We supply paint-line builders, who put our equipment into their own spray booths, and several of them want an electric six-axis painting arm that we don't have. It should carry a 10 kg spray gun or bell, reach at least 2.3 m out from its vertical axis and swing through at least 270°. The gun has to work inside cabs and housings, so it must tip at least 120° off the line of the forearm, and no hose may hang where it can rub or drip on wet paint. Main axes should do 100°/s and wrist axes 300°/s, and the tool should come back to the same point within 1 mm.

It stands on a concrete booth floor in solvent mist, so it must be certifiable for Zone 1 under IEC 60079. Keep the base within 750 x 900 mm and the arm under 700 kg. Drives and controller sit in a separate cabinet outside the booth, on 400 V, and may average 800 W at work. The gun adapters exist already: a 90 mm spigot, with eight evenly spaced M6 screws and, midway between two of them, one 6 mm dowel on a 112 mm circle. Customers run two colours with a solvent flush, paint and air at 6 bar. After a power cut the arm must still know where it is, and a fitter must be able to free any one axis by hand without drive power.

Plan on 300 a year. Our shop does general turning, milling, grinding, gear cutting, sheet metal, welding and some printing and moulding. Around us we have the usual foundries, forges, extruders, moulders, heat treaters, platers, painters, board assemblers and drive suppliers.

# The design

## What 10 kg at full stretch asks

I take a lower arm of 1000 mm and a forearm of 1620 mm from elbow to tool face, with the wrist line 170 mm above the elbow. With the lower arm 75° forward and the forearm 18° down, the tool face is 966 + 1593 = 2559 mm from the vertical axis. That leaves the booth builder some freedom in where the arm stands.

I estimate 43 kg for the forearm with its motors and 19 kg for the wrist. With the gun they load the elbow with about 590 Nm. The shoulder carries 72 kg × 9.81 × 0.966 m = 680 Nm, plus about 230 Nm from the lower arm itself: 910 Nm.

## Keeping weight off the elbow

A motor at the elbow is the simple layout. The motor alone weighs 9 kg and would add 85 Nm at the shoulder, with its reducer on top. Instead both shoulder motors sit low in the turret, and a crank and rod of 172 mm radius work the forearm as a parallelogram. The shoulder then doesn't carry the 590 Nm as well.

The price is a rod whose lever shrinks as the elbow folds. At 60° it is 86 mm, so the drive's peak of 3220 Nm becomes 37 kN. The 50 × 50 × 3 steel tube has 546 mm² and sees 69 MPa. The crank pin is worked harder: 37 kN × 22 mm on a 30 mm diameter is 310 MPa, so it is 42CrMo4. Fatigue at the edge of its press fit and at the rod's welds is still to be worked out.

The three wrist motors with gearheads weigh about 8 kg. Putting them at the wrist would add some 100 Nm at the elbow. They sit no more than 280 mm forward of the elbow and drive through three tubular shafts.

## One drive, used three times

Axes 1, 2 and 3 each have the same 1.5 kW servo motor and three spur stages: 112/18 × 88/17 × 90/18 = 161:1. At 93% efficiency that gives 1078 Nm rated and 3220 Nm peak. The last mesh carries 3220 / 0.168 = 19 kN at peak, about 590 MPa at the pinion's root by the Lewis formula (module 3, 35 mm face). That calls for case-hardened 16MnCr5 with ground flanks.

A bought hollow reducer would be smaller and have less play. I choose spur gears because we can cut and grind them, and the large wheel leaves room for a 74 mm passage through the shoulder. The cost is backlash, which I return to in the check.

Holding 910 Nm would use 84% of axis 2's rated torque at standstill. A tension spring inside the lower arm pulls 5190 N on a 59 mm lever at full reach, which takes off about 305 Nm. The remaining 605 Nm cuts that motor's copper loss to 44%, which helps the 800 W limit.

## Turning on a post

A wide slewing ring under the turret would need a wide seal where paint drips. A hollow post instead carries a crossed-roller bearing, 115 × 240 × 28, and its lip seal runs on only 160 mm. Cables rise through the post's 66 mm liner. Axis 1 turns ±150°. Beyond that, a 25 mm pin meets a soft aluminium block, which I estimate absorbs a 560 J overrun in 14 mm and is then replaced.

## A wrist with hoses inside

An ordinary wrist with crossed axes puts the hoses outside, where they rub and drip. I use three shells joined by two oblique joints, each tilted 35°. Gears make the third shell mirror the first, so the wrist bends up to 4 × 35 = 140°. Joints at 30° would reach exactly 120°, with nothing to spare.

The centre stays open at 65 mm, for a 35 mm conduit with the paint, air and trigger hoses. If the gun's centre of mass lies 100 mm ahead of the flange, bending it takes 10 × 9.81 × 0.247 × 2 sin 35° = 28 Nm. Axis 5 gives 46 Nm rated. Axes 4 and 6 give 63 and 37 Nm.

## Electrics in solvent mist

Flameproof boxes need heavy walls and long flame joints, and part of that weight would ride on the forearm. I use pressurised enclosures. One air line of 10 l/min passes through the base's wiring chamber, all six motors, both junction boxes and the board box. Flow and pressure switches at its far end trip the drives. Without purge air only two circuits stay live, both meant to be intrinsically safe: the backup battery with what it feeds, and the switches.

The battery keeps the resolver board counting while the cabinet is off. A second board has one brake-release button for each axis, reached through a well in the rear cover. The arm must be propped before a button is pressed.

## Castings, bar and plate

At 300 a year the large bodies are sand cast, typically with 3 mm of machining stock on milled faces, and 2° of draft on the gear cases' bearing bosses and lids. Die casting doesn't suit the cored hollows of the lower arm and forearm. Base and shoulder gear cases are cast iron, for mass and damping low down; turret floor, crank and well deck are ductile iron. The arms, turret covers and wrist shells are aluminium A356. The forearm tube's 5 mm wall gives roughly 8 × 10⁶ mm⁴, so over its 1.02 m it lets 10 kg at the tool face sag by less than 0.2 mm.

The two shoulder gear cases are the same casting, turned round. The seats of output shaft, pinion and layshaft in a case are bored in one clamping, so their meshes need no adjustment. The hollow shoulder shafts are turned from heat-treated tube and ground at their seats. The large wheels are cut from plate and hobbed, flat covers are laser cut, and the rod is sawn from square tube and welded to cast-steel eyes.

Motors, gearheads, bearings, seals, sockets, purge parts, spring and paint regulator are bought.

## Routing cables and paint

The harness lies in a loose loop in the base, with 1.3 m in which to twist: 150° / 1.3 m = 115° per metre. It rises through the post, crosses the hollow shoulder shaft and runs up inside the lower arm. The regulator, with valves for two colours and solvent, is in that arm, so at a colour change only the line from there to the gun has to be flushed.

## Building and servicing it

The turret floor is built on the bench with its gears, then lowered over the post. Next come the gear cases with their motors, the well deck, the lower arm with its slack spring, the crank and shafts, the rod, the forearm and the wrist. The spring is tightened by its turnbuckle once its anchor is fast.

A shoulder motor draws 77 mm inward and leaves by the rear. Motor 1 lifts out once the deck's front plate is off. Two lids in the base's roof open the wiring and hose chambers.

## Check against the brief

**Payload 10 kg:** met on static torque, with 605 Nm on axis 2 and 590 Nm on axis 3 against 1078 Nm rated. On axis 5 it holds for a gun whose centre of mass is within 100 mm of the flange: 28 Nm, plus the outer shell's own weight, against 46 Nm.

**Reach, swing and tilt:** met, at 2559 mm, 300° and 140°.

**Hoses clear of wet paint:** met in the forearm tube and wrist. At the elbow they run open, between the lower arm's ears and in a scoop of the rear housing, so rubbing and drips there are to be tested. If either shows, that stretch needs a cover.

**Speed:** to be tested. At 100°/s the main motors turn at 2680 rpm, above the 1990 rpm where their rated torque and power meet. Steady motion at 605 Nm takes 1.1 kW, but acceleration needs the motor's full curve. In the wrist, axis 4 also turns the drives of 5 and 6. With axes 4 and 5 both at 300°/s, motor 5 may need 3950 rpm against about 3010 rated. Its supplier must confirm that speed and the torque there, or a faster motor is needed.

**Return within 1 mm:** to be tested where a point is always approached from one side; missed from both sides. Axis 1 has no weight holding its flanks together, and its train's backlash alone is 0.84 mm at full reach on reversal. Wrist play adds to that. Approaching from one side avoids most of it. From both sides only 0.16 mm is left for the wrist, and the play of axis 5's gearhead and spur mesh alone comes to 0.17 mm at the tool face. For that, axis 1 needs a sprung split pinion, which isn't in the model.

**Base and mass:** the base is met, at 662 × 792 mm over bracket and box. Mass is met by estimate, at about 630 kg. The base has holes for four M20 anchors in the concrete; their pull in an emergency stop has yet to be calculated.

**400 V, 800 W average:** the voltage is met; the power is to be tested.

**Zone 1:** to be tested and certified.

**Adapter, two colours and flush:** met, except that the recess is 4 mm deep and the length of the adapters' spigot isn't known yet; if it is longer, the flange needs a deeper recess. The tool flange has the 90 mm recess and, on a 112 mm circle, eight M6 threads and a reamed 6 mm hole midway between two of them. The regulator is rated for 10 bar; flow at the gun at 6 bar is to be tested.

**Position memory and hand release:** the memory is provided, with battery life to be tested. Hand release is missed after a power cut, because it still needs the cabinet's 24 V and purge air. While brakes 5 and 6 hold, turning axis 4 by hand also moves axes 5 and 6; the buyer must be asked whether that will do. Before the first delivery the cabinet must get a battery supply for the release buttons and the purge control, and the air line a receiver, both sized for and tried through a full purge and the release after it. The model doesn't have this battery supply or the receiver yet.

**300 a year:** the processes suit it; not costed.

The weak spots are in overruns. After a full-speed run onto the crank's buffers, the rod's bearings must be renewed. With the lower arm upright or back, an axis 3 overrun can dent the well deck by an estimated 5 mm, and the deck is then replaced. Both stay open: the crank needs softer buffers or the rod stronger bearings, and the deck needs a buffer under the rod's eye. None of these is drawn yet. At the deck the rod's steel eye now strikes iron in solvent mist, but slowly: at the drive's top speed of 112°/s, or 1.95 rad/s, it lands at 1.95 × 0.172 = 0.34 m/s. I estimate 150 kg m² for the loaded forearm with its motor's geared-up inertia, so the blow is ½ × 150 × 1.95² = 285 J. ISO 80079-36 doesn't count a single blow between such metals as an ignition source below 1 m/s and 500 J. The stop of axis 1 falls outside that rule: there steel strikes aluminium, with 560 J. Whether the gear room's grease keeps that blow from igniting solvent vapour is to be tested before certification; if not, the blocks need another material.

design.py (build123d, millimetres) builds the pieces and their assembly, and ends with product, the parts list, where each made piece names the folder of its shop programs. Its other words: bodies: what moves as one, the first standing still; joins: how the copies of a body hold; joints: a tree, each at 0 in the pose drawn; stops: copies that meet at the end of a range; loops: pins that close a linkage; couples: gears, screws, belts and cables; springs: their two ends; cables: drawn only; order: each copy with the way it comes from, and how far; show: about six seconds of the product at work; stands: false if it is held, hung or bolted down; mounted: what a wall, door or bench holds; yearly: how many are made in a year; spec: the ratings, loads, sizes and flows of such a product; drives: what moves each axis; tools: tool points with their payload. Part 1 of 7:

FILE: design.py
"""Six-axis painting robot with a parallel rod and a hollow oblique wrist; long arm, 10 kg payload."""

import functools
import math
from typing import NamedTuple

from build123d import *


class Via(NamedTuple):
    """In an outline: a point on the arc between its two neighbours. (x, y) is a corner, (x, y, r) a rounded one."""

    x: float
    y: float


class Spur(NamedTuple):
    module: float
    teeth: int
    backlash: float = 0.02

    @property
    def radius(self):
        return self.module * self.teeth / 2

    @property
    def tip(self):
        return self.radius + self.module


class Bevel(NamedTuple):
    """Straight stub teeth on a cone whose apex is the origin; they face +z."""

    teeth: int
    cone: float
    face: float = 8
    module: float = 2.5
    backlash: float = 0.03  # off each gear of a pair; the two are lapped together after hardening

    @property
    def distance(self):
        return self.module * self.teeth / 2 / math.sin(math.radians(self.cone))

    def point(self, inward, height):
        """Radius and z of a place so far in from the heel, and so many modules above the pitch cone."""
        along, cone = self.distance - inward, math.radians(self.cone)
        up = height * self.module * along / self.distance
        return along * math.sin(cone) + up * math.cos(cone), up * math.sin(cone) - along * math.cos(cone)


class Bearing(NamedTuple):
    bore: float
    outside: float
    width: float
    kind: str
    grams: float
    shaft: float = 0.02  # by so much each seat is larger than its ring
    seat: float = -0.03
    raceway: tuple = ()  # of one whose rings come apart: the diameters of its inner ring's raceway and rib

    @property
    def journal(self):
        return self.bore + self.shaft

    @property
    def housing(self):
        return self.outside + self.seat


class Servo(NamedTuple):
    flange: float
    plate: float
    pilot: float
    circle: float
    screw: int
    body: float
    length: float
    brake: float
    cap: float
    shaft: float
    stickout: float
    key: tuple
    ports: float  # the side of its purge elbows, in degrees from its sockets
    angled: tuple = ()  # sockets that face the flange: how far they stand off the case, their length; a motor without them has fixed leads


# ---- Skeleton ----
SHOULDER_Z, VERTICAL_ARM, CRANK = 635, 1000, 172
ARM_RISE, HORIZONTAL_ARM = 170, 1620
WRIST_X, WRIST_SPAN, SKEW = 1410, 126, 35  # first oblique joint, the way to the second, their tilt
# Axis 3 counts from the level, and its range holds with the vertical arm upright. The elbow's angle is axis 2 plus axis 3: the controller keeps it
# between -60 and 57, and buffers catch it just beyond. It also keeps axis 4 plus axis 6, which is the twist of the hoses, within the range of axis 6.
RANGE_1, RANGE_2, RANGE_3, RANGE_6, ELBOW_STOPS = (-150, 150), (-70, 75), (-60, 35), (-460, 460), (-60.5, 66)

# ---- Shop sizes ----
STOCK, DRAFT, LEAD = 3, 2, 0.5  # machining stock, draft, lead-in chamfer
DOWEL_OVER = 0.01  # pins of class m6 are so much over their size
DOWEL_SLOT = 2  # of two dowels, one stands in a slot that is so much longer than the pin is thick
PLAY, WIDE_PLAY, TIGHT = 0.04, 0.2, 0.04  # on the diameter: clearance of a pilot and of a large milled one, interference of a press fit
SHRUNK, SLIP = 0.07, 0.02  # interference of a wheel that is put on warm; clearance of a bearing's ring that slides into place
SHIM, SHIM_CRUSH = 0.3, 0.02  # a laminated shim is peeled to its measured gap, and so much more: the clamp grips the ring before it seats
SHIM_GAP = SHIM - SHIM_CRUSH
KEY_ROOM, KEY_RELIEF = 0.3, 5  # over a key, and behind a blind keyway
PITCH = {3: 0.5, 4: 0.7, 5: 0.8, 6: 1, 8: 1.25, 10: 1.5, 12: 1.75, 16: 2, 20: 2.5, 36: 1.5}
CLEAR = {3: 3.4, 4: 4.5, 5: 5.5, 6: 6.6, 8: 9, 10: 11}  # ISO 273 medium
HEAD = {3: 5.5, 4: 7, 5: 8.5, 6: 10, 8: 13, 10: 16}  # ISO 4762
COUNTERBORE = {3: 6.5, 4: 8, 5: 10, 6: 11, 8: 15, 10: 18}
SUNK_HEAD, PRESSURE_ANGLE = 2.24, 20  # ISO 10642 head over thread; all gears
BEVEL_TIP, BEVEL_ROOT, BEVEL_RUN_IN, BEVEL_RUN_OUT = 0.8, -1, 7, 5

# ---- Base ----
BASE_SOLE, BASE_UNDER, BASE_FLANGE, BASE_WALL, BOTTOM_SHEET = 0, 14, 55, 15, 3
BASE_PLAN = [(-328, 0), (-328, 135, 40), (-290, 285, 40), (-132, 304, 30), (0, 352, 330), (132, 304, 30), (285, 285, 40), (313, 185), (313, 0)]
BASE_FOOT = [(137, 272, 8), (232, 200, 8), (298, 200, 12), (278, 281, 32), (137, 303, 10)]
BASE_DRUM = [(0, 40), (306, 40), (303, 163), (295, 174), (114, 191), (112, 200), (84, 200), (83, 234), (82, 283), (48, 283), (47, 328), (0, 328)]
BASE_ROOM = [(0, 0), (262, 0), (262, 38, 4), (282, 42, 6), (280, 150, 16), (84, 168, 12), (58, 188, 20), (58, 240, 12), (37, 262, 12), (37, 340), (0, 340)]
BASE_NOSE = [(-317, 0), (-317, 112, 30), (-243, 222, 30), (-170, 222), (-170, 0)]
BASE_RIB, BASE_RIBS, BASE_RIB_FOOT = 14, 6, 112
BOX_END, BOX_HALF, BOX_CORNER = 420, 185, 20
BOX_SIDE = [(200, 0), (450, 0), (450, 90), (235, 174), (200, 174)]
BOX_BEVEL = [(420, 115, 102), (345, 185, 131), (420, 185, 75)]
BOX_ROOM_HALF, BOX_ROOM_END, BOX_FLOOR, BOX_ROOF = 168, 401, 34, 26
CHAMBER_BACK, CHAMBER_WALL = 242, 14  # the box's right half is a closed, purged chamber for the wiring; its left half, for the hoses, is open to the drum
HATCH_LID, HATCH_AT, HATCH_LAP = (156, 132, 20, 5), (324, 71), 18  # a flush lid in the roof over each half: long, wide, corner, thick; its middle; its seat
HATCH_SCREWS, HATCH_GASKET, HATCH_PLAY = [(69, 42), (0, 57), (-69, 42)], (2, 1.6), 0.6  # the gasket: free and squeezed
BASE_ENTRY, BASE_ENTRY_AT = (116, 30), (-82, 80)  # in the chamber's back; y and z
BASE_ENTRY_WAYS = {"earth": (4, -48), "purge": (6, -36), "signal": (8, -21), "main power": (15, 0), "wrist power": (12, 22), "purge feed": (6, 44)}  # diameter and place
INTERLOCK_SOCKET, INTERLOCK_AT, INTERLOCK_POCKET = (12, 1, 14, 20, 9), (72, 48), (36, 10)  # thread, pitch, reach, flange, high; y and z in the box's front
SOCKETS, SOCKET_FLANGE, SOCKET_THREAD, SOCKET_SEAT, SOCKET_LENGTH, SOCKET_REACH = [(373, 65), (302, 90)], 58, 36, 180, 22, 14
FRONT_BLOCK, REAR_BLOCK, BLOCK_TOPS = [(171, 0, 6), (202, 0, 20)], (-297, -240, -20, 20), (205, 196)  # the rear one is the pad for calibration
BASE_TOP, BOX_EDGE, NOSE_EDGE = 160, 9, 9  # chamfers along the top of box and nose
LEVEL_AT, ANCHOR_AT, ANCHOR_HOLE = (245, 255), (183, 280), 22  # holes for M20 anchors
LEVEL_SCREW, LEVEL_WASHER, LEVEL_LAND = (20, 80), (21, 50, 5), (54, 3)  # each foot stands on a round land about its screw: across, high; the feet are grouted once the base is level
POST, POST_TRACK, POST_SPIGOT_TOP = 160, 236, 325  # seal track and pilot of axis 1
POST_LINER = (66, 268, 8)  # the harness turns freely in it: bore, from, height of its mouth
HOSE_CLAMP_AT, HOSE_CLAMP = (296, 72), (56, 36)  # on the floor of the box; its height, and that of the hoses' middle
BOTTOM_RADIUS, BOTTOM_SCREW_RADIUS, DRAIN, DRAIN_CIRCLE = 294, 278, 12, 480
BRACKET_FACE, BRACKET_WIDTH = -312, 35
BRACKET_SIDE = [(BRACKET_FACE, 105), (-342, 105), (-372, 143), (-372, 207), (-332, 207), (-332, 156, 6), (BRACKET_FACE, 156)]

# ---- Main gear trains: the same three spur stages on axes 1, 2 and 3 ----
OUTPUT_WHEEL, OUTPUT_PINION = Spur(3, 112), Spur(3, 18)
MIDDLE_WHEEL, MIDDLE_PINION = Spur(2, 88), Spur(2, 17)
FIRST_WHEEL, MOTOR_PINION = Spur(1.5, 90), Spur(1.5, 18)
CHEEK_ANGLES, TURRET_ANGLES = (-59, -19.5, 191), (-52, 24, 64)  # from each shaft to the next
AXIS_1_ORIGIN = 481  # heights in a gear case count from here downward, or from the robot's middle outward
MOTOR_FACE, CASE_FACE, BOSS_TOP, CASE_RIM = 118, 124, 162, 228
OUTPUT_SPAN, FIRST_SPAN, MIDDLE_SPAN = (166, 201), (178, 192), (205, 225)
GEAR_GAP, CASE_WALL, LID_PLATE, PAN_PLATE = 4, 15, 10, 15
CLAMP_LEDGE = (4, 6)  # wide, below the joint's face: lids are held on it for milling
HUB_BORE, HUB_CIRCLE, HUB_SCREWS, HOLLOW, HUB_DOWEL, HUB_DOWEL_COUNT = 90, 113, 12, 74, (10, 30), 3
HUB_DOWEL_ROOM = HUB_DOWEL[0] + PLAY  # a hub's dowels are pressed into the shaft or post, and slide into wheel, arm and crank
DOWEL_VENT = 7  # a wheel's dowel holes narrow to this: the step keeps the pin in, and a punch still reaches it
WHEEL_HUB, WHEEL_RIM, WHEEL_RECESS = 144, 302, 6
MIDDLE_SEAT, MIDDLE_KEY, FIRST_SEAT, FIRST_KEY = 38, (10, 8, 5, 18), 22, (6, 6, 3.5, 14)  # DIN 6885: width, height, depth, length
PINION_SOCKET, SOCKET_SHRUNK = (124, 164), 0.02  # the motor pinion's socket: from, to; its interference on the motor's shaft
GREASE_PLUG, LID_PLUGS, PAN_PLUGS = (10, 1, 8), [(0, 135), (185, -262)], [(0, 135), (250, -150)]  # DIN 906: thread, pitch, length; inlet and outlet
ZERO_HOLE = 8  # in each output wheel; a gauge pin screwed into the grease inlet enters it when the axis is at zero
SLEWING = Bearing(115, 240, 28, "crossed roller bearing RU178X", 6800)  # tight in a seat that is bored in one clamping with the pinion's, which fixes the last mesh of axis 1
SLEWING_CIRCLES, WHEEL_DISH = (139, 217), (250, 4)  # the fixed wheel's dish: across, gap under the bearing
# At 152 either way the stop pin of axis 1 meets a block of soft aluminium, which takes the 560 J of an overrun at full reach in 14 mm, at 50 kN, and is then renewed.
STOP_PIN, STOP_RADIUS = (25, 42, 26), 145  # across, long, how deep it is pressed
STOP_BLOCK, STOP_ANGLE, STOP_SCREW_AT = (40, 24, 18, 15), 15, 9  # long, wide at its heel and its nose, thick; its middle from the pinion; its screw from its heel
SHAFT_INNER, SHAFT_OUTER = Bearing(130, 180, 24, "ball bearing 61926", 1600, 0.03, SLIP), Bearing(90, 125, 18, "ball bearing 61918", 590, 0.03, SLIP)
THIRD_BEARING = Bearing(130, 165, 18, "ball bearing 61826-2RS C4", 930, -SLIP, -0.08)  # floats on the crank's shaft, and stays tight in the warm aluminium arm
PINION_INNER = Bearing(30, 62, 16, "roller bearing NJ206 C4", 210, seat=-0.04, raceway=(37.5, 41))
PINION_OUTER = Bearing(25, 52, 15, "roller bearing NJ205 C4", 140, seat=-0.04, raceway=(31.5, 35))
LAYSHAFT_BEARING, MOTOR_NEEDLE = Bearing(17, 40, 12, "roller bearing NJ203 C3", 70, 0.01, raceway=(22.1, 25)), Bearing(32, 39, 20, "needle bearing HK3220", 49, 0)
POST_SEAL, SHAFT_SEAL, JOURNAL_SEAL = (POST, 185, 10), (130, 160, 12), (90, 110, 12)  # DIN 3760
MAIN_MOTOR = Servo(130, 12, 110, 145, 8, 122, 163, 28, 30, 19, 40, (6, 6, 3.5, 28), 180, (16, 35))  # IEC 60072 shaft end 19 x 40
PLUG_LENGTH, PURGE_ELBOW = 60, (10, 14, 6)  # an M23 plug; across, long, how far its axis stands off the case
SHAFT_COLLAR, SHAFT_PILOT, JOURNAL_FLANGE, JOURNAL_END = 142, 6, (132, 211), 263
JOURNAL_SHIM = 1  # behind the outer bearing in each lid, peeled until the pair has no end float

# ---- Turret ----
NECK, NECK_BORE, NECK_END = 195, 174, 278
CUP, CUP_COLLAR, CUP_END = 62, 70, 274
INDEX_PIN_AT, INDEX_PIN, INDEX_COLLAR = (222, -180), (13, 26), (28, 5)
INDEX_HOLE = (10, 16)  # in the base's rear pad, on the index pin's circle
FLOOR_UNDER, FLOOR_TOP, FLOOR_SEAT, FLOOR_HUB = 333, 342, 345, (234, 351)
FLOOR_PLAN = [(0, -376), Via(60, -366), (108, -326), (118, -258, 12), (295, -258, 48), (295, -168), (302, -160), (330, -66), (330, 202), (302, 288), (295, 297), (295, 368, 48), (108, 368), Via(64, 408), (0, 421)]
FLOOR_STRIP = (104, 226, 304)  # seats of the cheeks: from, to, half length
CHEEK_DISC, CHEEK_HALF, CHEEK_LEDGE, CHEEK_EDGE, CHEEK_WALL = 200, 288, -78, 172, 12
CHEEK_FOOT_IN, CHEEK_FOOT_OUT, CHEEK_FOOT, CHEEK_LUG_IN = 100, 222, 18, 105
CHEEK_FEET, CHEEK_HEEL = [(-182, -64), (190, 288)], (-288, -180)
CHEEK_SCREWS, CHEEK_DOWELS = [(-165, 114), (-80, 114), (205, 114), (238, 114), (-274, 200), (-215, 200)], [(-95, 113), (270, 113)]
CHEEK_WINDOW, CHEEK_CORE = ((-115, -230), 104, 64), 120  # cable way; inner circle of the gear room's lobe
EYE_AT, EYE_SEAT, EYE = 150, 221, (16, 27, 35, 63)  # DIN 580 M16: thread, its length, inside, outside
LID_HUB, LID_ANGLES = 262, ((-5, 35, 72, 108, 145, 180, 205, 250), (-120,), (-95, -60, 25))
LID_JACKS, PAN_JACKS = ((90,), (), (-5,)), ((140,), (), (-60,))  # threads that jack lid and pan off their dowels
SKIRT_HALF, SKIRT_IN, SKIRT_BOTTOM, LIP_BOTTOM, SKIRT_CORNER, COVER_WALL = 303, 175, -378, -413, 55, 6
SKIRT_SIDE = [(0, -400), (310, -400), (310, -65), (243, -24), Via(228, -13), (215, 0), (0, 0)]
SKIRT_RETURN = [(207, 5), (207, -48), (234, -74), (310, -74), (310, 5)]
BULGE = [(120, 330), Via(111, 346), (97, 358), Via(50, 378), (0, 385)]
DOME_WAIST = [(160, 272), Via(134, 297)]
RIGHT_DOME, LEFT_DOME = [(213, 150), (213, 184), (203, 238), Via(186, 259)], [(213, 150), (213, 184), (203, 255), Via(189, 296)]
RIGHT_FACE, LEFT_FACE, LEFT_SHIFT = 268, 378, 48
COVER_SCREWS, COVER_POCKET = [(0, 180), (-250, -220), (250, -220)], 34
LEFT_PILLARS, PILLAR = (35, 110, 110), (13, 8, 9)  # lengths; across flats, thread, its length
END_MIDDLE, END_BACK = 68, 305
END_PLAN = [(280, 0), (280, 238), (311, 238), (335, 160), (341, 141), (341, 0)]
END_SIDE = [(280, 257), (311, 257), (311, 285), (341, 285), (341, 480), (312, 570), (280, 570)]
END_LUG, END_LUG_AT, END_NOTCH = (290, 24, 10), (298, 208), {1: (48, 12), -1: (68, 16)}  # lugs and the rear notch, for the rod
BUTTON_WINDOW = (98, 40, 12)  # in the rear cover, round the brake release buttons: high, wide, corner
DECK_SIDE = [(-303, 560), (-250, 556), (-205, 495), (140, 495), (177, 549)]
DECK_FRONT = [(181, 542), (181, 549), (303, 560), (303, 553), (300, 542)]  # comes off, so that the motor of axis 1 lifts out
DECK_RAIL, DECK_RAIL_IN = [(146, 490), (181, 542), (302, 542), (302, 530), (247, 530), (247, 520), (190, 500)], 102
DECK_FRONT_SCREWS, ROD_TROUGH = (238, 292), (31, 546, -245)  # x; half width, floor, to where
DECK_HALF, DECK_WALL, DECK_TROUGH, DECK_PAD = 123, 7, (52, 16, 545), 500
TROUGH_WALL, PAD_BACKING = 12, (13, 12, 9)  # under the deck front's trough; where the anchor's pad is milled into the ramp: long, beyond the foot's side, above the pad
DECK_LUGS, DECK_LUG_Y = [(-265, 530, 565, 50), (0, 486, 498, 25), (265, 530, 542, 25)], 114  # x, seat, top, length of the screw
BUFFER, BUFFER_AT = (40, 20, 8, 10), [(75.5, 250), (-72, 245)]  # across, high, stud, its length; the angle of axis 2 at which the arm meets each pair squarely, and how far up the arm
BUFFER_Y, BUFFER_BOSS = 82, (44, 22)  # the boss: across, deep
BAY_PAD = (-300, -220, -104, 104)  # carries the board box behind axis 1
BOARD_BOX, BOARD_BOX_BACK, BOARD_BOX_LID, BOARD_BOX_WALL, BOARD_BOX_FLOOR = (150, 200, 75), -228, 15, 4, 8  # its lid faces the rear cover
ENTRY, ENTRY_Y, ENTRY_PITCH = (116, 22), -72, 12  # cable entry in its back
ENTRY_CABLES = {"resolver 2": 5, "resolver 3": 5, "signal": 8, "wrist signal": 7, "purge": 6, "resolver 1": 5, "wrist brakes": 5, "brakes": 6, "battery": 4}
BUTTONS, BUTTON_HEIGHT = [(14 * axis - 39, 15) for axis in range(1, 7)], 5  # brake release, on their board
BATTERY, BATTERY_EAR = (56, 32, 18), (11, 6)  # potted with its fuse and resistor, outside the box; each ear: long, thick
BUTTON_BOOT, BUTTON_GAP = (9, 12, 4), 0.5  # its hole in the lid, its flange, its plunger; the plunger's way to the button
SWITCH = (30, 30, 10, 9)  # the purge's pressure switch, and its outlet valve: across, high, thread, its length
# The harness: each cable's diameter and its place in the bundle; the loose ones run beside it, up to the turret
BUNDLE = {"wrist power": (12, -3, 8.5), "wrist signal": (7, -11, 2.5), "wrist brakes": (5, -12, -4), "earth": (4, 13, 1.5), "purge": (6, 11.5, -4), "purge return": (6, -7.5, -9.5),
          "paint": (8, 0, -11), "second paint": (8, -4.5, -2), "solvent": (6, 7.5, -9.5), "air": (8, 4, -1.5),
          "flow pilot": (4, -11, 8.5), "paint pilot": (4, 5, 5), "second paint pilot": (4, 6.5, 12), "solvent pilot": (4, 10, 8), "trigger": (4, 9, 3)}
LOOSE_CABLES = {"main power": (15, -25, 0), "signal": (8, 21, 0), "interlock": (5, 19, -10)}
BUNDLE_BORE, CLAMP_BLOCK, DUCT_CLAMP, ARM_CLAMP_Z = 32, (70, 30, 76, 55), (112, 208), 420  # width, thickness, height, height of the bore
EARTH_LUG = (12, 1, 18)  # across, thick, reach
PLUG_SIZES, PLUG_THREAD = {12: (15, 42, 1), 17: (21, 52, 1), 23: (26, 60, 1), 32: (36, 70, 1.5)}, 8  # round plugs by their thread: across, long, pitch; the length of a socket
TURRET_BOX, TURRET_BOX_AT, WRIST_BOX, WRIST_BOX_AT = (110, 36, 90), (185, 328), (110, 90, 40), (-76, 0, 70)  # the junction boxes
# Their sockets: thread and place, on the turret's box toward the cheek, on the wrist's upward
TURRET_SOCKETS = {"main power": (32, -15, 27), "motor 1": (23, 32, 27), "brakes": (17, -36, 68), "motor 2": (23, -2, 68), "motor 3": (23, 36, 68)}
WRIST_SOCKETS = {"motor 5": (17, 34, -33), "motor 4": (17, 34, 0), "motor 6": (17, 34, 33), "wrist brakes": (12, -4, -33), "wrist power": (23, -4, 0), "wrist signal": (17, -4, 33),
                 "resolver 5": (12, -40, -33), "resolver 4": (12, -40, 0), "resolver 6": (12, -40, 33)}

# ---- Vertical arm; heights from axis 2 ----
ARM_HALF, ARM_HUB_HALF, ARM_LEG_IN, ARM_WALL = 120, 118, 96, 11
ARM_BOX, ARM_TOP, ARM_APRON, ARM_FRONT, ARM_STEP = 235, 780, 70, 137, (295, 310)
ARM_SHOULDER, ARM_CREASE, ELBOW_BOSS = 755, 810, 102
EAR_IN, EAR_OUT, EAR_NECK, EAR_HOLE = 72, 97, 945, (29, 835, 38)
CHANNEL_HALF, CHANNEL_FLOOR = 29, -14  # the rod dips in here
SIDE_COVER, SIDE_COVER_CORNER, SIDE_SHEET = (-116, 133, 589, 781), 35, 6
FRONT_COVER, FRONT_COVER_CORNER, FRONT_SHEET = (115, 310, 753), 32, 12
COVER_LAP, ARM_CABLE_HOLE, GROMMET_BORE = 24, (36, 58), 38
RIGHT_TAPS, LEFT_TAPS = [(-44, 262, 6), (90, 260, 16)], [(x, z, 6) for x in (-80, 78) for z in (325, 571, 795)]  # for process equipment
SPRING_Y, SPRING_LOW, SPRING_HIGH = 73, 60, 730
SPRING, SPRING_EYE = (66, 12, 31, 26), (40, 17.6, (232, 40))  # outside, wire, coils, stretch as fitted; across, wide, lower and upper reach
TURNBUCKLE = (24, 70, 160)  # in the spring's lower shank, with its lock nuts: across flats; from and to, above the eye
SPRING_FORK, FORK_LUGS = (24, 45, 755), ((34, 62), (84, 94))  # hangs from the arm's top wall: radius, half its root, its crotch; y of its two lugs
ELBOW_BUFFER, CRANK_BUFFER_AT = (40, 30, 8, 10), ((148, 98), 74)  # two, so far along the crank's flank, and from the arm's middle
KEEL_BUFFER_AT, CORBEL = (-122, 48), (44, 45, 28)  # x and y under the keel; inside each ear a corbel carries one: wide, deep, from the arm's middle
SPRING_PIN, SPRING_SEATS = (20, 40, 12, 15, 30, 10), (43, 55)  # shoulder, its length, thread, its length, head, its height; y where each shoulder bottoms in its bore
ANCHOR_FOOT, ANCHOR_WEB, ANCHOR_RING, ANCHOR_SCREWS = (150, 30, 92, 14), (44, 60), (55, 70), (135, (45, 78))
ANCHOR_BOSS = (44, 28, 63)  # across, from, to; the rod passes beside it at full reach
VALVE_BLOCK, VALVE_AT = (70, 110, 50), (-50, 685)
VALVE_FITTING, VALVE_PITCH, VALVE_ROWS = (4, 12), 17, (15, 35)  # a fitting is so much thicker than its hose, and so long; two rows on the block's front
VALVE_INLETS = {"paint": (0, 0), "second paint": (0, 1), "air": (0, 2), "solvent": (1, 0), "paint pilot": (1, 1), "second paint pilot": (1, 2), "solvent pilot": (1, 3), "flow pilot": (1, 4), "trigger": (1, 5)}
VALVE_OUTLETS = {"paint": (0, 3), "air": (0, 4), "trigger": (0, 5)}  # row and place
CRANK_SPAN, CRANK_HUB, CRANK_BOSS, CRANK_NOSE = (62, 92), 70, 30, 22
CRANK_PIN = 30
ROD, ROD_WALL, ROD_NECK, ROD_NECK_LENGTH, ROD_EYE, ROD_EYE_WIDTH, ROD_PLUG = 50, 3, 36, 125, 70, 28, (6, 16)
ROD_BEARING = Bearing(25, 52, 23, "sealed spherical roller bearing BS2-2205-2RS", 230, seat=-0.04)
ELBOW_BEARING = Bearing(35, 62, 18, "taper roller bearing 32007", 230, -SLIP, -0.04)  # the pin slides into its cone, whose load doesn't turn, and preloads it
TAIL_PIN_HALF, TAIL_SCREW_Y, TAIL_SEAT, TAIL_HEAD = 58, 43, 5, -10
TAIL_TONGUE, TAIL_PLAY, TAIL_LANDS = 24, 0.01, (26, -3)  # the pin's side flats sit in a groove, which takes the rod's thrust; the pad round it: ahead of the pin, down to
ELBOW_PIN, ELBOW_FLANGE, ELBOW_CIRCLE, ELBOW_CAP = 45, (94, 6), 70, 106
ELBOW_SHIELD, ELBOW_SHIM = 0.3, 0.5  # sealing ring; DIN 988 shim, chosen for the preload

# ---- Horizontal arm; sizes from the elbow ----
HOUSING_TAIL, HOUSING_JOINT, HOUSING_WALL = -207, 285, 8
HOUSING_SECTION = [Via(0, 55), (100, 64), Via(114, 68), (120, 76), (120, 230), Via(113, 256), (92, 275), Via(0, 295)]
HOUSING_PLAN = [(-207, 0), (-207, 66), (-99, 124), (400, 124), (400, 0)]
SLOPE, SLOPE_FOOT, SLOPE_MIDDLE, HOUSING_HATCH = 25, 157, -45, (136, 124)
KEEL_HALF, KEEL_SLOT, KEEL_HUB, KEEL_ROOF, KEEL_HOLE, KEEL_CORNER = 69, 28, 48, 52, 52, 12
KEEL_SIDE = [(-207, 70), (-207, 5), (-92, 5), (-46, -14), (46, -10), (103, 35), (280, 56), (280, 70)]
HOOD_PLAN = [(-141, 0), (-141, 80, 12), (-100, 110), (-30, 110), Via(32, 82), (62, 0)]
HOOD_SIDE = [(-141, 120), (-141, 215), (-133, 252), (-45, 291), (70, 291), (70, 120)]
HOOD_END = [(0, 100), (114, 100), (114, 205), (76, 294), (0, 294)]
HOOD_SCREWS = [(x, y) for x in (-80, 80) for y in (52, -52)]
SCOOP_PLAN = [(58, 127), (125, 100), (320, 50), (410, 50), (410, 127)]  # the hoses lie in it on their way to the branch
SCOOP_SECTION, SCOOP_WALL = [(58, 208, 11), (98, 208), (130, 186), (130, 310), (58, 310)], 6  # its floor rises over a wrist motor
HOSE_PORT, HOSE_PORT_AT, HOSE_PORT_BORE = 40, (0.2, 240), 32  # so far along the scoop's wall, and so high
CONDUIT_PORT, CONDUIT_EYE = 46, (40, 54, 12, 7)  # in the branch's end; cast eyes carry the conduit clear of the drive shafts: bore, outside, long, their strap
CONDUIT_EYES = [(560, 54, 222, -20), (780, 6, 176, -6), (1010, 0, ARM_RISE, 0)]  # x, y, z, and how each is turned in plan
FLANGE_END, CONE_END, COLLAR_START, COLLAR_END, TUBE_WALL = 337, 392, 1225, 1305, 5
TUBE_SECTION = [Via(0, 72), (59, 93), Via(78, 107), (86, 127), (86, 162), Via(81, 188), (62, 212), Via(0, 233)]  # its width leaves 9 round the drive shafts
COLLAR_SECTION = [Via(0, 70), (60, 91), Via(84, 115), (94, 145), (94, 185), Via(86, 211), (68, 235), Via(0, 263)]
BRANCH = [(364, (108, 248, 42), (18, 175, 50)), (705, (20, 183, 40), (0, 160, 44))]  # x, the pipe, its root
TUBE_TAB, TAB_SECTION = [(290, 62), (296, 30), (335, 30), (335, 62)], [(-40, 62), Via(0, 33), (40, 62)]
JOINT_SCREWS, JOINT_DOWEL = [(100, 86), (-100, 86), (36, 277), (-55, 272)], (0, 283)
BULKHEAD, BULKHEAD_PLATE, BULKHEAD_CIRCLE, BULKHEAD_HOLE, FLANGE_PLATE = 208, 12, 186, 50, 20
WRIST_MOTOR = Servo(60, 8, 50, 70, 4, 59, 125, 28, 22, 14, 30, (5, 5, 3, 20), 90)
LEAD_GLAND = (12, 10, 10)  # two on the back of each wrist motor: across, long, from its axis
GEARHEAD, GEARHEAD_RATIO = (60, 75, 40, 52, 14, 35), 10  # across, long, pilot, screw circle, shaft, its length
DRIVE_SHAFT, DRIVE_HEX, HEX_PLAY, HEX_LENGTH, COUPLING, COUPLING_LOCK = (18, 3), 11.8, 0.02, 17, (24, 292, 329), (4, 5, 302)
TAIL_HEXES, TAIL_NOSE, SHAFT_MOUTH = (25, 21, 17), (4, 10), 16  # the pinions' tails find their shafts one after another, each by a cone: its tip, its length

# ---- Wrist; z runs along the tube from the first oblique joint, u square to that joint ----
RING, BAND, JOINT_GAP, SHELL_ROOT, SHELL_NOSE = 184, 15, 0.3, (160, -67), (127, -61)
SHELL_SEAM = (2, 0.5)  # along each side of the middle shell, on its widest line: wide, high
TOOL_FLANGE, TOOL_PLATE, TOOL_PILOT, TOOL_CIRCLE, WRIST_BORE = 131, 10, 90, 112, 65
WRIST_PINION, SLEEVE_WHEEL, ROLL_RING = Spur(1.5, 18), Spur(1.5, 64), Spur(1.5, 100)
PINION_PLACES, PINION_LEVELS, WRIST_FACE = (180, 90, -90), (-101, -112, -123), 10  # axes 4, 5 and 6
BEND_BEVEL, CROWN, MIRROR_BEVEL = Bevel(50, 55, 8.5), Bevel(61, 90, 8.5), Bevel(60, 90 - SKEW)
TURN_BEVEL, IDLER_BEVEL = Bevel(38, 90 - SKEW / 2), Bevel(42, 90 - SKEW)
# The slim crossed roller bearings have one-piece rings. These slide into their seats and are bonded, or clamped on a shim.
ROLL_BEARING, OBLIQUE_BEARING = Bearing(150, 166, 8, "crossed roller bearing CRBS1508", 250, -SLIP, SLIP), Bearing(130, 146, 8, "crossed roller bearing CRBS1308", 215, -SLIP, SLIP)
SLEEVE_BEARING, CORE_BEARING = Bearing(100, 116, 8, "crossed roller bearing CRBS1008", 150, -SLIP, SLIP), Bearing(80, 96, 8, "crossed roller bearing CRBS808", 120, -SLIP, SLIP)
FLANGE_BEARING, NEEDLE = Bearing(90, 106, 8, "crossed roller bearing CRBS908", 135, -SLIP, SLIP), Bearing(15, 23, 20, "needle bearing NK15/20", 27, 0)
ROLL_SEAT, SLEEVE_SEAT, CORE_SEAT, FLANGE_SEAT, OBLIQUE_SEAT, IDLER_SEAT = -83, -80, -52, -59, 8, 19  # where each bearing begins
HOUSING_BACK, HOUSING_FLOOR, HOUSING_PILOT, HOUSING_REAR, HOUSING_FLAT, WRIST_CIRCLE = -174, -124, 162, 152, 15, 176
CARRIER, CARRIER_SPAN, BAND_SCREW_U, SLEEVE_ROOM = 166, (3, 18.5), 9.5, 129
NECK_CIRCLE, SPIGOT_CIRCLE, CORE_CIRCLE, NOSE_CIRCLE, HUB_RING_CIRCLE = 139, 123.5, 72, 117, 77.5
# One conduit carries the gun's hoses from the branch to the nose. A rubber gland grips it in the wrist housing; the flange's lip seal runs on its ground end sleeve.
CONDUIT, CONDUIT_BUSH, CONDUIT_GRIP, GLAND_SQUEEZE = 35, 10, 1, 3  # the length of its gland and bush; the gland's squeeze on it and in the housing
HOUSING_WEB, GLAND_BOSS = 4, (40, 12)  # the boss's height over the axis, its length
CONDUIT_SEAL, CONDUIT_SEAL_AT, CONDUIT_SLEEVE = (CONDUIT, WRIST_BORE, 10), -63, (29, -80, -40)  # DIN 3760; the sleeve: bore, from, to
PINION_SEAL, PINION_SEAL_ROOM = (15, 23, 3), 6  # at the back of each pinion's bore; circlip and needles lie within it
O_RING, O_RING_GROOVE, O_RING_AT = 2, (2.7, 1.55), 14.5  # round each ring in the middle shell, behind its screws: cord; wide, deep
ROLL_SEAL, NOSE_SEAL, JOINT_SEAL, WEAR_WALL = (155, 163, 5), (95, 105, 5), (160, CARRIER, 6), 2  # PTFE lip seals: inside, outside, width; their hard tracks
SEAL_OVER, LIP_BITE, FACE_BITE = 0.2, 0.2, 0.6  # a case is so much over its size, as in ISO 6194; so far a radial and an axial lip are bent back by their tracks
ZERO_MARK, WRIST_PLUG_Z = (2, 1), -90.5  # dimples that face each other across a joint at its zero, on the left side; the grease plug, underneath
RETAINER, CLIP_25, CLIP_15 = (141, 149, 1.2), (23.9, 30, 1.2), (14.3, 19, 1)  # spiral ring, DIN 471 circlips: inside, outside, thick
COLLAR_FRONT, RING_RIM, RING_WEB, NOSE_RING, TOOL_RECESS, HUB_SPIGOT = -77.5, (186, 5), 5, 12, 4, (69, 2)


# ---- Features ----
CUTS = []  # each machined feature is noted as it is drawn, so that the programs work from the same sizes
ADD, CUT, KEEP = Mode.ADD, Mode.SUBTRACT, Mode.INTERSECT
PLAN, END = Plane.XY, Plane.YZ
SIDE = Plane.XZ  # heights on it count toward -y
FLIP = Rot(180, 0, 0)


def polar(radius, degrees, origin=(0, 0)):
    return origin[0] + radius * math.cos(math.radians(degrees)), origin[1] + radius * math.sin(math.radians(degrees))


def shifted(points, dx=0, dy=0, sx=1, sy=1):
    return [Via(p[0] * sx + dx, p[1] * sy + dy) if isinstance(p, Via) else (p[0] * sx + dx, p[1] * sy + dy, *p[2:]) for p in points]


def whole(half, across=0):
    """An outline from its half, mirrored in x (0) or y (1). A plain point on the mirror line only closes the half."""
    other = shifted(half, sx=-1) if across == 0 else shifted(half, sy=-1)
    points = [*half, *(p for p in other[::-1] if p[across])]
    beside_arc = lambda k: any(isinstance(points[j % len(points)], Via) for j in (k - 1, k, k + 1))
    return [p for k, p in enumerate(points) if p[across] or beside_arc(k)]


def belt(*circles):
    """The outline of a belt laid counterclockwise round circles (x, y, r)."""
    pairs = zip(circles, (*circles[1:], circles[0]))
    leave = [math.degrees(math.atan2(b[1] - a[1], b[0] - a[0]) - math.acos((a[2] - b[2]) / math.dist(a[:2], b[:2]))) for a, b in pairs]
    points = []
    for k, (x, y, r) in enumerate(circles):
        start, sweep = leave[k - 1], (leave[k] - leave[k - 1]) % 360
        points += [polar(r, start, (x, y)), Via(*polar(r, start + sweep / 2, (x, y))), polar(r, leave[k], (x, y))]
    return points


def box(x0, x1, y0, y1, r=0):
    return [(x, y, r) if r else (x, y) for x, y in ((x0, y0), (x1, y0), (x1, y1), (x0, y1))]


def winding(points):
    """1 for an outline that runs counterclockwise, else -1."""
    return math.copysign(1, sum(a[0] * b[1] - a[1] * b[0] for a, b in zip(points, [*points[1:], points[0]])))


def inset_by(points, wall):
    """The same outline a wall further in, with as many edges."""
    at = lambda k: Vector(*points[k % len(points)][:2])
    is_via = lambda k: isinstance(points[k % len(points)], Via)
    inward = winding(points)

    def heading(k, way):
        """The direction in which the outline leaves point k, forward or backward."""
        a, b, c = at(k), at(k + way), at(k + 2 * way if is_via(k + way) else k - way)
        if not is_via(k) and not is_via(k + way):
            return (b - a).normalized()
        return ((b - a) * ((c - a).length / (b - a).length) - (c - a) * ((b - a).length / (c - a).length)).normalized()

    moved = []
    for k, p in enumerate(points):
        come, go = -heading(k, -1), heading(k, 1)
        x, y, _ = at(k) + Vector(0, 0, inward).cross(come + go) * (wall / (1 + come.dot(go)))
        radius = [max(r - wall * inward * math.copysign(1, come.cross(go).Z), 2) for r in p[2:]]
        moved.append(Via(x, y) if is_via(k) else (x, y, *radius))
    return moved


def outline(points, plane=PLAN, inset=0, half=False):
    points = inset_by(points, inset) if inset else list(points)
    with BuildSketch(plane) as sketch:
        with BuildLine():
            for a, b, c in zip(points, points[1:] + points[:1], points[2:] + points[:2]):
                if isinstance(b, Via):
                    ThreePointArc(a[:2], tuple(b), c[:2])
                elif not isinstance(a, Via):
                    Line(a[:2], b[:2])
        make_face()
        for x, y, r in (p for p in points if len(p) == 3):
            fillet(sketch.vertices().sort_by_distance((x, y, 0))[0], r)
        if half:
            split(bisect_by=Plane.YZ)
    return sketch.sketch


def slab(points, plane, start, end, mode=ADD, inset=0, taper=0):
    """Extrudes an outline between two heights on a plane; with taper it narrows from the first."""
    plane = plane.offset(start)
    if end < start:
        points, plane = shifted(points, sy=-1), Plane(plane.location * FLIP)
    if taper and winding(points) < 0:
        points = points[::-1]
    extrude(outline(points, plane, inset), abs(end - start), taper=taper, mode=mode)


def chamfered(profile):
    """In a turned profile, (r, z, c) is a corner broken by c."""
    points = []
    for before, p, after in zip(profile[-1:] + profile[:-1], profile, profile[1:] + profile[:1]):
        toward = lambda q: tuple(p[i] + (q[i] - p[i]) * p[2] / math.dist(p[:2], q[:2]) for i in (0, 1))
        points += [toward(before), toward(after)] if len(p) == 3 and p[2] else [p[:2]]
    return points


def spun(profile):
    with BuildPart() as body:
        with BuildSketch(SIDE):
            Polygon(*chamfered(profile), align=None)
        revolve(axis=Axis.Z)
    return body.part


def turn(profile, places=(Location(),), mode=ADD):
    """Revolves a profile of (radius, z) at each place."""
    body = spun(profile)
    with Locations(*places):
        add(body, mode=mode)


def turned(profile):
    CUTS.append(("turn", Location(), dict(profile=chamfered(profile))))
    turn(profile)


def boss(diameter, start, end, places=(Location(),), mode=ADD, taper=0):
    """A round body between two heights; with taper it widens from its end back to its start."""
    root = diameter / 2 + abs(end - start) * math.tan(math.radians(taper))
    turn([(0, start), (root, start), (diameter / 2, end), (0, end)], places, mode)


def spots(plane, points, height=0):
    return [plane.location * Pos(x, y, height) for x, y in points]


def circle_of(diameter, count, start=0):
    return [polar(diameter / 2, start + 360 * k / count) for k in range(count)]


def radial(diameter, count, start, height):
    """Places round a cylinder, with z outward."""
    return [Rot(0, 0, start + 360 * k / count) * Pos(diameter / 2, 0, height) * Rot(0, 90, 0) for k in range(count)]


def lifted(places, height):
    return [place * Pos(0, 0, height) for place in places]


def flipped(places):
    return [place * FLIP for place in places]


def skim(place, width, length, corner=0, height=STOCK + 1):
    """Mills a flat: what stands above the place, within a rectangle round it."""
    CUTS.append(("skim", place, dict(width=width, length=length, corner=corner, height=height)))
    slab(box(-width / 2, width / 2, -length / 2, length / 2, corner), Plane(place), 0, height, CUT)


def recess(places, diameter, depth, core=0, lead=0, core_lead=0, fit=False, rise=STOCK + 1):
    """Mills a round pocket, or a ring round a core, down from each place; lead and core_lead chamfer its walls there."""
    CUTS.extend(("recess", p, dict(diameter=diameter, depth=depth, core=core, lead=lead, core_lead=core_lead, fit=fit, rise=rise)) for p in places)
    r, c = diameter / 2, core / 2
    outer = [(r, -lead), (r + lead, 0), (r + lead, rise)] if lead else [(r, rise)]
    inner = [(c - core_lead, rise), (c - core_lead, 0), (c, -core_lead)] if core_lead else [(c, rise)]
    turn([(c, -depth), (r, -depth), *outer, *inner], places, CUT)


def hole(places, diameter, depth, through=False, tap=0, ream=False, flat=False, sink=0, rise=0):
    """Drills down from each place. A blind thread's drill goes three pitches deeper, a blind reamed hole's 2 mm."""
    CUTS.extend(("hole", p, dict(diameter=diameter, depth=depth, through=through, tap=tap, ream=ream, flat=flat, sink=sink, rise=rise)) for p in places)
    r, end = diameter / 2, depth + through
    pilot, beyond = (r - tap / 2, 3 * tap) if tap else (r - 0.1, 2) if ream else (r, 0)
    floor = [(0, -end - beyond), (pilot, -end - beyond), (pilot, -end)] if beyond and not through else [(0, -end)]
    mouth = [(r, r - sink / 2), (sink / 2, 0), (sink / 2, rise + 0.5)] if sink else [(r, rise + 0.5)]
    turn([*floor, (r, -end), *mouth, (0, rise + 0.5)], places, CUT)


class Bolts(NamedTuple):
    """A set of screws: places on the joint's face with z toward the heads, which bear grip above it."""

    places: list
    size: int
    grip: float
    length: float
    sunk: bool = False

    @property
    def heads(self):
        return lifted(self.places, self.grip)

    def on(self, *frames):
        return self._replace(places=[frame * p for frame in frames for p in self.places])

    def within(self, frame):
        return self.on(frame.inverse())


def clearance(bolts, sunk_by=0, rise=0):
    """The holes of the piece under the heads: countersunk, or counterbored sunk_by deep."""
    hole(bolts.heads, CLEAR[bolts.size], bolts.grip, through=True, sink=SUNK_HEAD * bolts.size * bolts.sunk, rise=0 if sunk_by else rise)
    if sunk_by:
        hole(lifted(bolts.heads, sunk_by), COUNTERBORE[bolts.size], sunk_by, flat=True)


def threads(bolts, wall=0):
    """The tapped holes of a set: blind, or right through a wall."""
    pitch = PITCH[bolts.size]
    hole(bolts.places, bolts.size, wall or bolts.length - bolts.grip + 2 * pitch, through=bool(wall), tap=pitch)


def half_gap(gear, radius):
    """Half the angle of the gap between two involute teeth, in radians."""
    involute = lambda angle: math.tan(angle) - angle
    pressure = math.radians(PRESSURE_ANGLE)
    base = gear.radius * math.cos(pressure)
    return (math.pi * gear.module / 2 + gear.backlash) / (2 * gear.radius) - involute(pressure) + involute(math.acos(min(base / radius, 1)))


def flank_points(gear, low, high):
    """One flank from root to tip, with the gap about the x axis: straight below the base circle, arcs above it."""
    on = lambda r: polar(r, math.degrees(half_gap(gear, r)))
    start = max(low, gear.radius * math.cos(math.radians(PRESSURE_ANGLE)))
    radii = [start, gear.radius, high] if gear.teeth < 30 else [start, high]
    points = [on(low)] if low < start else []
    for a, b in zip(radii, radii[1:]):
        points += [on(a), Via(*on((a + b) / 2))]
    return points + [on(high)]


def cut_gaps(gap, count, start):
    with PolarLocations(0, count, start):
        add(gap, mode=CUT)


def spur_teeth(gear, start, end):
    """Hobs the teeth into a blank of the tip diameter; one stands on +x."""
    CUTS.append(("hob", Location(), dict(gear=gear, start=start, end=end)))
    flank = flank_points(gear, gear.radius - 1.25 * gear.module, gear.tip + 0.1)
    with BuildPart() as gap:
        slab([*flank, (gear.tip + 2, 0), *shifted(flank[::-1], sy=-1)], PLAN, start, end)
    cut_gaps(gap.part, gear.teeth, 180 / gear.teeth)


def ring_gap(gear):
    """The gap of an internal gear, which has the shape of an external tooth."""
    tooth = gear._replace(backlash=-gear.backlash)
    on = lambda r: polar(r, 180 / gear.teeth - math.degrees(half_gap(tooth, r)))
    flank = [on(gear.radius - gear.module - 0.2), Via(*on(gear.radius)), on(gear.radius + 1.25 * gear.module)]
    return [*flank, *shifted(flank[::-1], sy=-1)]


def bevel_width(gear, height):
    """Half the width of a gap at the heel, so many modules above the pitch cone."""
    virtual = Spur(gear.module, gear.teeth / max(math.cos(math.radians(gear.cone)), 0.02), gear.backlash)
    radius = virtual.radius + height * gear.module
    return radius * half_gap(virtual, radius)


def bevel_teeth(gear, place=Location(), phase=0):
    """Mills straight bevel teeth; a gap lies phase pitches from +x."""
    CUTS.append(("bevel", place, dict(gear=gear, phase=phase)))
    top = BEVEL_TIP + 0.5
    flank = [(bevel_width(gear, h), h * gear.module) for h in (BEVEL_ROOT, (BEVEL_ROOT + top) / 2, top)]
    flank[1] = Via(*flank[1])
    sections = []
    for inward in (gear.face + BEVEL_RUN_IN, -BEVEL_RUN_OUT):
        r, z = gear.point(inward, 0)
        size = 1 - inward / gear.distance
        sections.append(outline(shifted([*flank, *shifted(flank[::-1], sx=-1)], sx=size, sy=size), Plane((r, 0, z), x_dir=(0, 1, 0), z_dir=(r, 0, z))))
    with BuildPart() as gap:
        loft(sections, ruled=True)
    with Locations(place):
        cut_gaps(gap.part, gear.teeth, 360 / gear.teeth * phase)


def bevel_tips(gear, apex=0, way=1):
    """For a turned profile: heel and toe of the tip cone, and the foot of the toe."""
    return shifted([gear.point(0, BEVEL_TIP), gear.point(gear.face, BEVEL_TIP), gear.point(gear.face, BEVEL_ROOT - 0.3)], dy=apex, sy=way)


def hub_keyway(bore, key, start, end):
    top = bore / 2 - key[2] + key[1] + KEY_ROOM
    CUTS.append(("broach", Location(), dict(section={"type": "keyway", "w": key[0], "to": top}, start=start, end=end)))
    slab(box(0, top, -key[0] / 2, key[0] / 2), PLAN, start, end, CUT)


def key_place(seat, key, middle):
    """The middle of a keyseat's floor, on the +x side of a shaft; x runs along the shaft."""
    return Plane((seat / 2 - key[2], 0, middle), x_dir=(0, 0, 1), z_dir=(1, 0, 0)).location


def slot(length, width):
    half, r = (length - width) / 2, width / 2
    return [(-half, -r), (half, -r), Via(half + r, 0), (half, r), (-half, r), Via(-half - r, 0)]


def keyseat(seat, key, middle):
    place = key_place(seat, key, middle)
    CUTS.append(("pocket", place, dict(points=slot(key[3], key[0]), height=key[2], tool=key[0] - 2)))
    slab(slot(key[3], key[0]), Plane(place), 0, key[2] + 1, CUT)

def dowel_slot(place, other, diameter, depth):
    """Mills a blind slot for one dowel of a pair. It points at the other, and so holds against turning but leaves their distance free."""
    floor = Plane(place.position, x_dir=other.position - place.position, z_dir=Plane(place).z_dir).offset(-depth)
    points = slot(diameter + DOWEL_SLOT, diameter + PLAY)
    CUTS.append(("pocket", floor.location, dict(points=points, height=depth, tool=diameter - 2, title="dowel slot")))
    slab(points, floor, 0, depth + 1, CUT)


def profile_cut(points, place, height, blank):
    """Mills round an outline, from the place up by height, out to a blank of that diameter."""
    CUTS.append(("contour", place, dict(points=points, height=height, blank=blank)))
    with BuildPart() as waste:
        boss(blank + 2, 0, height, [place])
        slab(points, Plane(place), 0, height, CUT)
    add(waste.part, mode=CUT)


def hexagon(across):
    return circle_of(across / math.cos(math.radians(30)), 6)


# ---- Frames, shaft centres and screw sets ----
def centres(angles):
    """Output pinion, layshaft and motor of a gear train, from its output axis."""
    pinion = polar(OUTPUT_WHEEL.radius + OUTPUT_PINION.radius, angles[0])
    layshaft = polar(MIDDLE_WHEEL.radius + MIDDLE_PINION.radius, angles[1], pinion)
    return pinion, layshaft, polar(FIRST_WHEEL.radius + MOTOR_PINION.radius, angles[2], layshaft)


def gear_room(angles, grow=0):
    """The circles round the output, middle and first wheels and the motor's pinion."""
    radii = (OUTPUT_WHEEL.tip, MIDDLE_WHEEL.tip, FIRST_WHEEL.tip, MOTOR_NEEDLE.outside / 2)
    return [(*c, r + GEAR_GAP + grow) for c, r in zip(((0, 0), *centres(angles)), radii)]


def rim_points(angles, bearings):
    return [polar(r, a, (x, y)) for (x, y, r), group in zip(gear_room(angles, CASE_WALL / 2), bearings) for a in group]


def motor_screws(plane, centre, motor, height):
    places = flipped(spots(plane, shifted(circle_of(motor.circle, 4, 45), *centre), height))
    return Bolts(places, motor.screw, motor.plate, 25 if motor.screw > 4 else 16)


def quartered(x, y):
    return [(x * sx, y * sy) for sx in (1, -1) for sy in (1, -1)]


GEARS_1 = Plane((0, 0, AXIS_1_ORIGIN), x_dir=(1, 0, 0), z_dir=(0, 0, -1))
GEARS_2 = Plane((0, 0, SHOULDER_Z), x_dir=(-1, 0, 0), z_dir=(0, 1, 0))
GEARS_3 = Plane((0, 0, SHOULDER_Z), x_dir=(1, 0, 0), z_dir=(0, -1, 0))
CHEEKS = (GEARS_2.location, GEARS_3.location)
SHOULDER, ELBOW = Pos(0, 0, SHOULDER_Z), Pos(0, 0, SHOULDER_Z + VERTICAL_ARM)
FAR_SIDE = Plane((0, 0, 0), x_dir=(-1, 0, 0), z_dir=(0, 1, 0))
TUBE_AXIS = Plane((0, 0, ARM_RISE), x_dir=(0, 0, 1), z_dir=(1, 0, 0))
ROLL = TUBE_AXIS.offset(WRIST_X).location
NOSE = Plane((WRIST_X + WRIST_SPAN, 0, ARM_RISE), x_dir=(0, 0, 1), z_dir=(-1, 0, 0)).location
OBLIQUE = Rot(0, -SKEW, 0)  # an oblique joint, from ROLL or NOSE
APEX = WRIST_SPAN / 2 / math.cos(math.radians(SKEW))  # where the two oblique axes meet
FAR_APEX = Pos(0, 0, APEX)
SECOND_JOINT = ROLL.inverse() * NOSE * OBLIQUE
HATCH = Plane((SLOPE_MIDDLE, 0, SLOPE_FOOT + (SLOPE_MIDDLE - HOUSING_TAIL) * math.tan(math.radians(SLOPE)))).rotated((0, -SLOPE, 0))
SHAFT_CIRCLE = SLEEVE_WHEEL.radius + WRIST_PINION.radius
SHAFT_PLACES = [Rot(0, 0, a) * Pos(SHAFT_CIRCLE, 0, 0) for a in PINION_PLACES]
TOOL_FACE = WRIST_X + WRIST_SPAN - HORIZONTAL_ARM
CHEEK_SOLE, LID_TOP = FLOOR_SEAT - SHOULDER_Z, CASE_RIM + LID_PLATE
SOLE = Plane((0, CHEEK_SOLE, 0), x_dir=(-1, 0, 0), z_dir=(0, 1, 0))
BULKHEAD_BACK = HOUSING_JOINT - BULKHEAD_PLATE / 2
HUB_POINTS, DOWEL_POINTS = circle_of(HUB_CIRCLE, HUB_SCREWS, 15), circle_of(HUB_CIRCLE, HUB_DOWEL_COUNT)
POST_POINTS, POST_DOWEL_POINTS = circle_of(SLEWING_CIRCLES[0], HUB_SCREWS, 15), circle_of(SLEWING_CIRCLES[0], HUB_DOWEL_COUNT)
SLEWING_TOP = AXIS_1_ORIGIN - FLOOR_UNDER
STOP_SEAT = STOP_PIN[0] - TIGHT  # ground after hardening
STOP_PLACE = Pos(*polar(STOP_RADIUS, TURRET_ANGLES[0] + 180), OUTPUT_SPAN[0]) * FLIP  # on the fixed wheel, opposite the pinion
STOP_BLOCKS = [GEARS_1.location * Rot(0, 0, TURRET_ANGLES[0] + s * STOP_ANGLE) * Pos(STOP_RADIUS, 0, SLEWING_TOP) * Rot(0, 0, 90 * s) for s in (1, -1)]  # x runs from heel to nose
STOP_BOLTS = Bolts([Pos(STOP_SCREW_AT - STOP_BLOCK[0] / 2, 0)], 5, STOP_BLOCK[3], 25, True)
STOP_LUG = [tuple((GEARS_1.location.inverse() * block * Pos(-STOP_BLOCK[0] / 2, s * STOP_BLOCK[1] * 0.75)).position)[:2] for block in STOP_BLOCKS for s in (1, -1)]  # between their heels

BOTTOM_BOLTS = Bolts(flipped(spots(PLAN, circle_of(2 * BOTTOM_SCREW_RADIUS, 9), BASE_UNDER + BOTTOM_SHEET)), 6, BOTTOM_SHEET, 12)
ROOF_FALL = (BOX_SIDE[3][1] - BOX_SIDE[2][1]) / (BOX_SIDE[2][0] - BOX_SIDE[3][0])
ROOF = Plane((HATCH_AT[0], 0, BOX_SIDE[2][1] + ROOF_FALL * (BOX_SIDE[2][0] - HATCH_AT[0])), x_dir=(1, 0, -ROOF_FALL), z_dir=(ROOF_FALL, 0, 1))
HATCH_DEPTH = HATCH_LID[3] + HATCH_GASKET[1]
HATCH_SEATS = spots(ROOF, [(0, -HATCH_AT[1]), (0, HATCH_AT[1])], -HATCH_DEPTH)
HATCH_BOLTS = Bolts(spots(PLAN, [(x, s * y) for x, y in HATCH_SCREWS for s in (1, -1)]), 5, HATCH_DEPTH, 16, True)
BASE_ENTRY_PLACE = END.location * Pos(*BASE_ENTRY_AT, CHAMBER_BACK)
INTERLOCK_PLACE = END.location * Pos(*INTERLOCK_AT, BOX_END - INTERLOCK_POCKET[1])
BRACKET_BOLTS = Bolts(flipped(spots(END, [(0, 120), (0, 142)], BRACKET_FACE)), 8, 12, 25)
SOCKET_PLACES = [*spots(SIDE, SOCKETS, SOCKET_SEAT), *spots(FAR_SIDE, shifted(SOCKETS[::-1], sx=-1), SOCKET_SEAT)]  # power, signal, purge air, paint
POST_BOLTS = Bolts(flipped(spots(GEARS_1, POST_POINTS, OUTPUT_SPAN[1])), 8, OUTPUT_SPAN[1] - SLEWING_TOP - 9, 60)
SLEWING_BOLTS = Bolts(spots(GEARS_1, circle_of(SLEWING_CIRCLES[1], 12), SLEWING_TOP), 8, SLEWING.width - 9, 35)
PAN_BOLTS = Bolts(spots(GEARS_1, rim_points(TURRET_ANGLES, ((65, 95, 125, 155, 185, 215, 237), (-110, -80), (-45, 0), (30,))), CASE_RIM), 6, 8, 20)
PAN_DOWELS = spots(GEARS_1, rim_points(TURRET_ANGLES, ((170,), (), (-22,))), CASE_RIM)
LID_BOLTS = Bolts(spots(PLAN, [*rim_points(CHEEK_ANGLES, LID_ANGLES)], CASE_RIM), 6, LID_PLATE, 20)
LID_DOWELS = spots(PLAN, rim_points(CHEEK_ANGLES, ((162,), (), (-35,))), CASE_RIM)
CHEEK_BOLTS = Bolts(spots(SOLE, shifted(CHEEK_SCREWS, sx=-1)), 10, CHEEK_FOOT, 30)
CHEEK_PINS = spots(SOLE, shifted(CHEEK_DOWELS, sx=-1))
MOTOR_1_BOLTS = motor_screws(GEARS_1, centres(TURRET_ANGLES)[2], MAIN_MOTOR, MOTOR_FACE)
CHEEK_MOTOR_BOLTS = motor_screws(PLAN, centres(CHEEK_ANGLES)[2], MAIN_MOTOR, MOTOR_FACE)
EYE_PLACE = Plane((0, EYE_SEAT, EYE_AT), x_dir=(1, 0, 0), z_dir=(0, 1, 0)).location
RIGHT_BOLTS = Bolts(spots(PLAN, COVER_SCREWS, LID_TOP), 8, COVER_WALL + 1, 16)
LEFT_BOLTS = RIGHT_BOLTS._replace(places=[p * Pos(0, 0, h) for p, h in zip(RIGHT_BOLTS.places, LEFT_PILLARS)])
END_BOLTS = {s: Bolts(spots(PLAN, [(s * END_LUG_AT[0], END_MIDDLE + k * END_LUG_AT[1]) for k in (1, -1)], FLOOR_SEAT), 6, END_LUG[2], 20) for s in (1, -1)}
DECK_BOLTS = [Bolts([Pos(x, s * DECK_LUG_Y, seat) for s in (1, -1)], 8, top - seat, length) for x, seat, top, length in DECK_LUGS]
DECK_FRONT_BOLTS = Bolts([Pos(x, s * DECK_LUG_Y, DECK_FRONT[0][1]) for x in DECK_FRONT_SCREWS for s in (1, -1)], 6, 18, 30, True)
BUFFER_PLACES = [SHOULDER * Rot(0, angle, 0) * Pos(side * (ARM_HALF + BUFFER[1]), s * BUFFER_Y, z) * Rot(0, -90 * side, 0) for side, (angle, z) in zip((1, -1), BUFFER_AT) for s in (1, -1)]
ANCHOR_BOLTS = Bolts([Pos(s * ANCHOR_SCREWS[0], y, DECK_PAD) for s in (1, -1) for y in ANCHOR_SCREWS[1]], 10, ANCHOR_FOOT[3], 30)
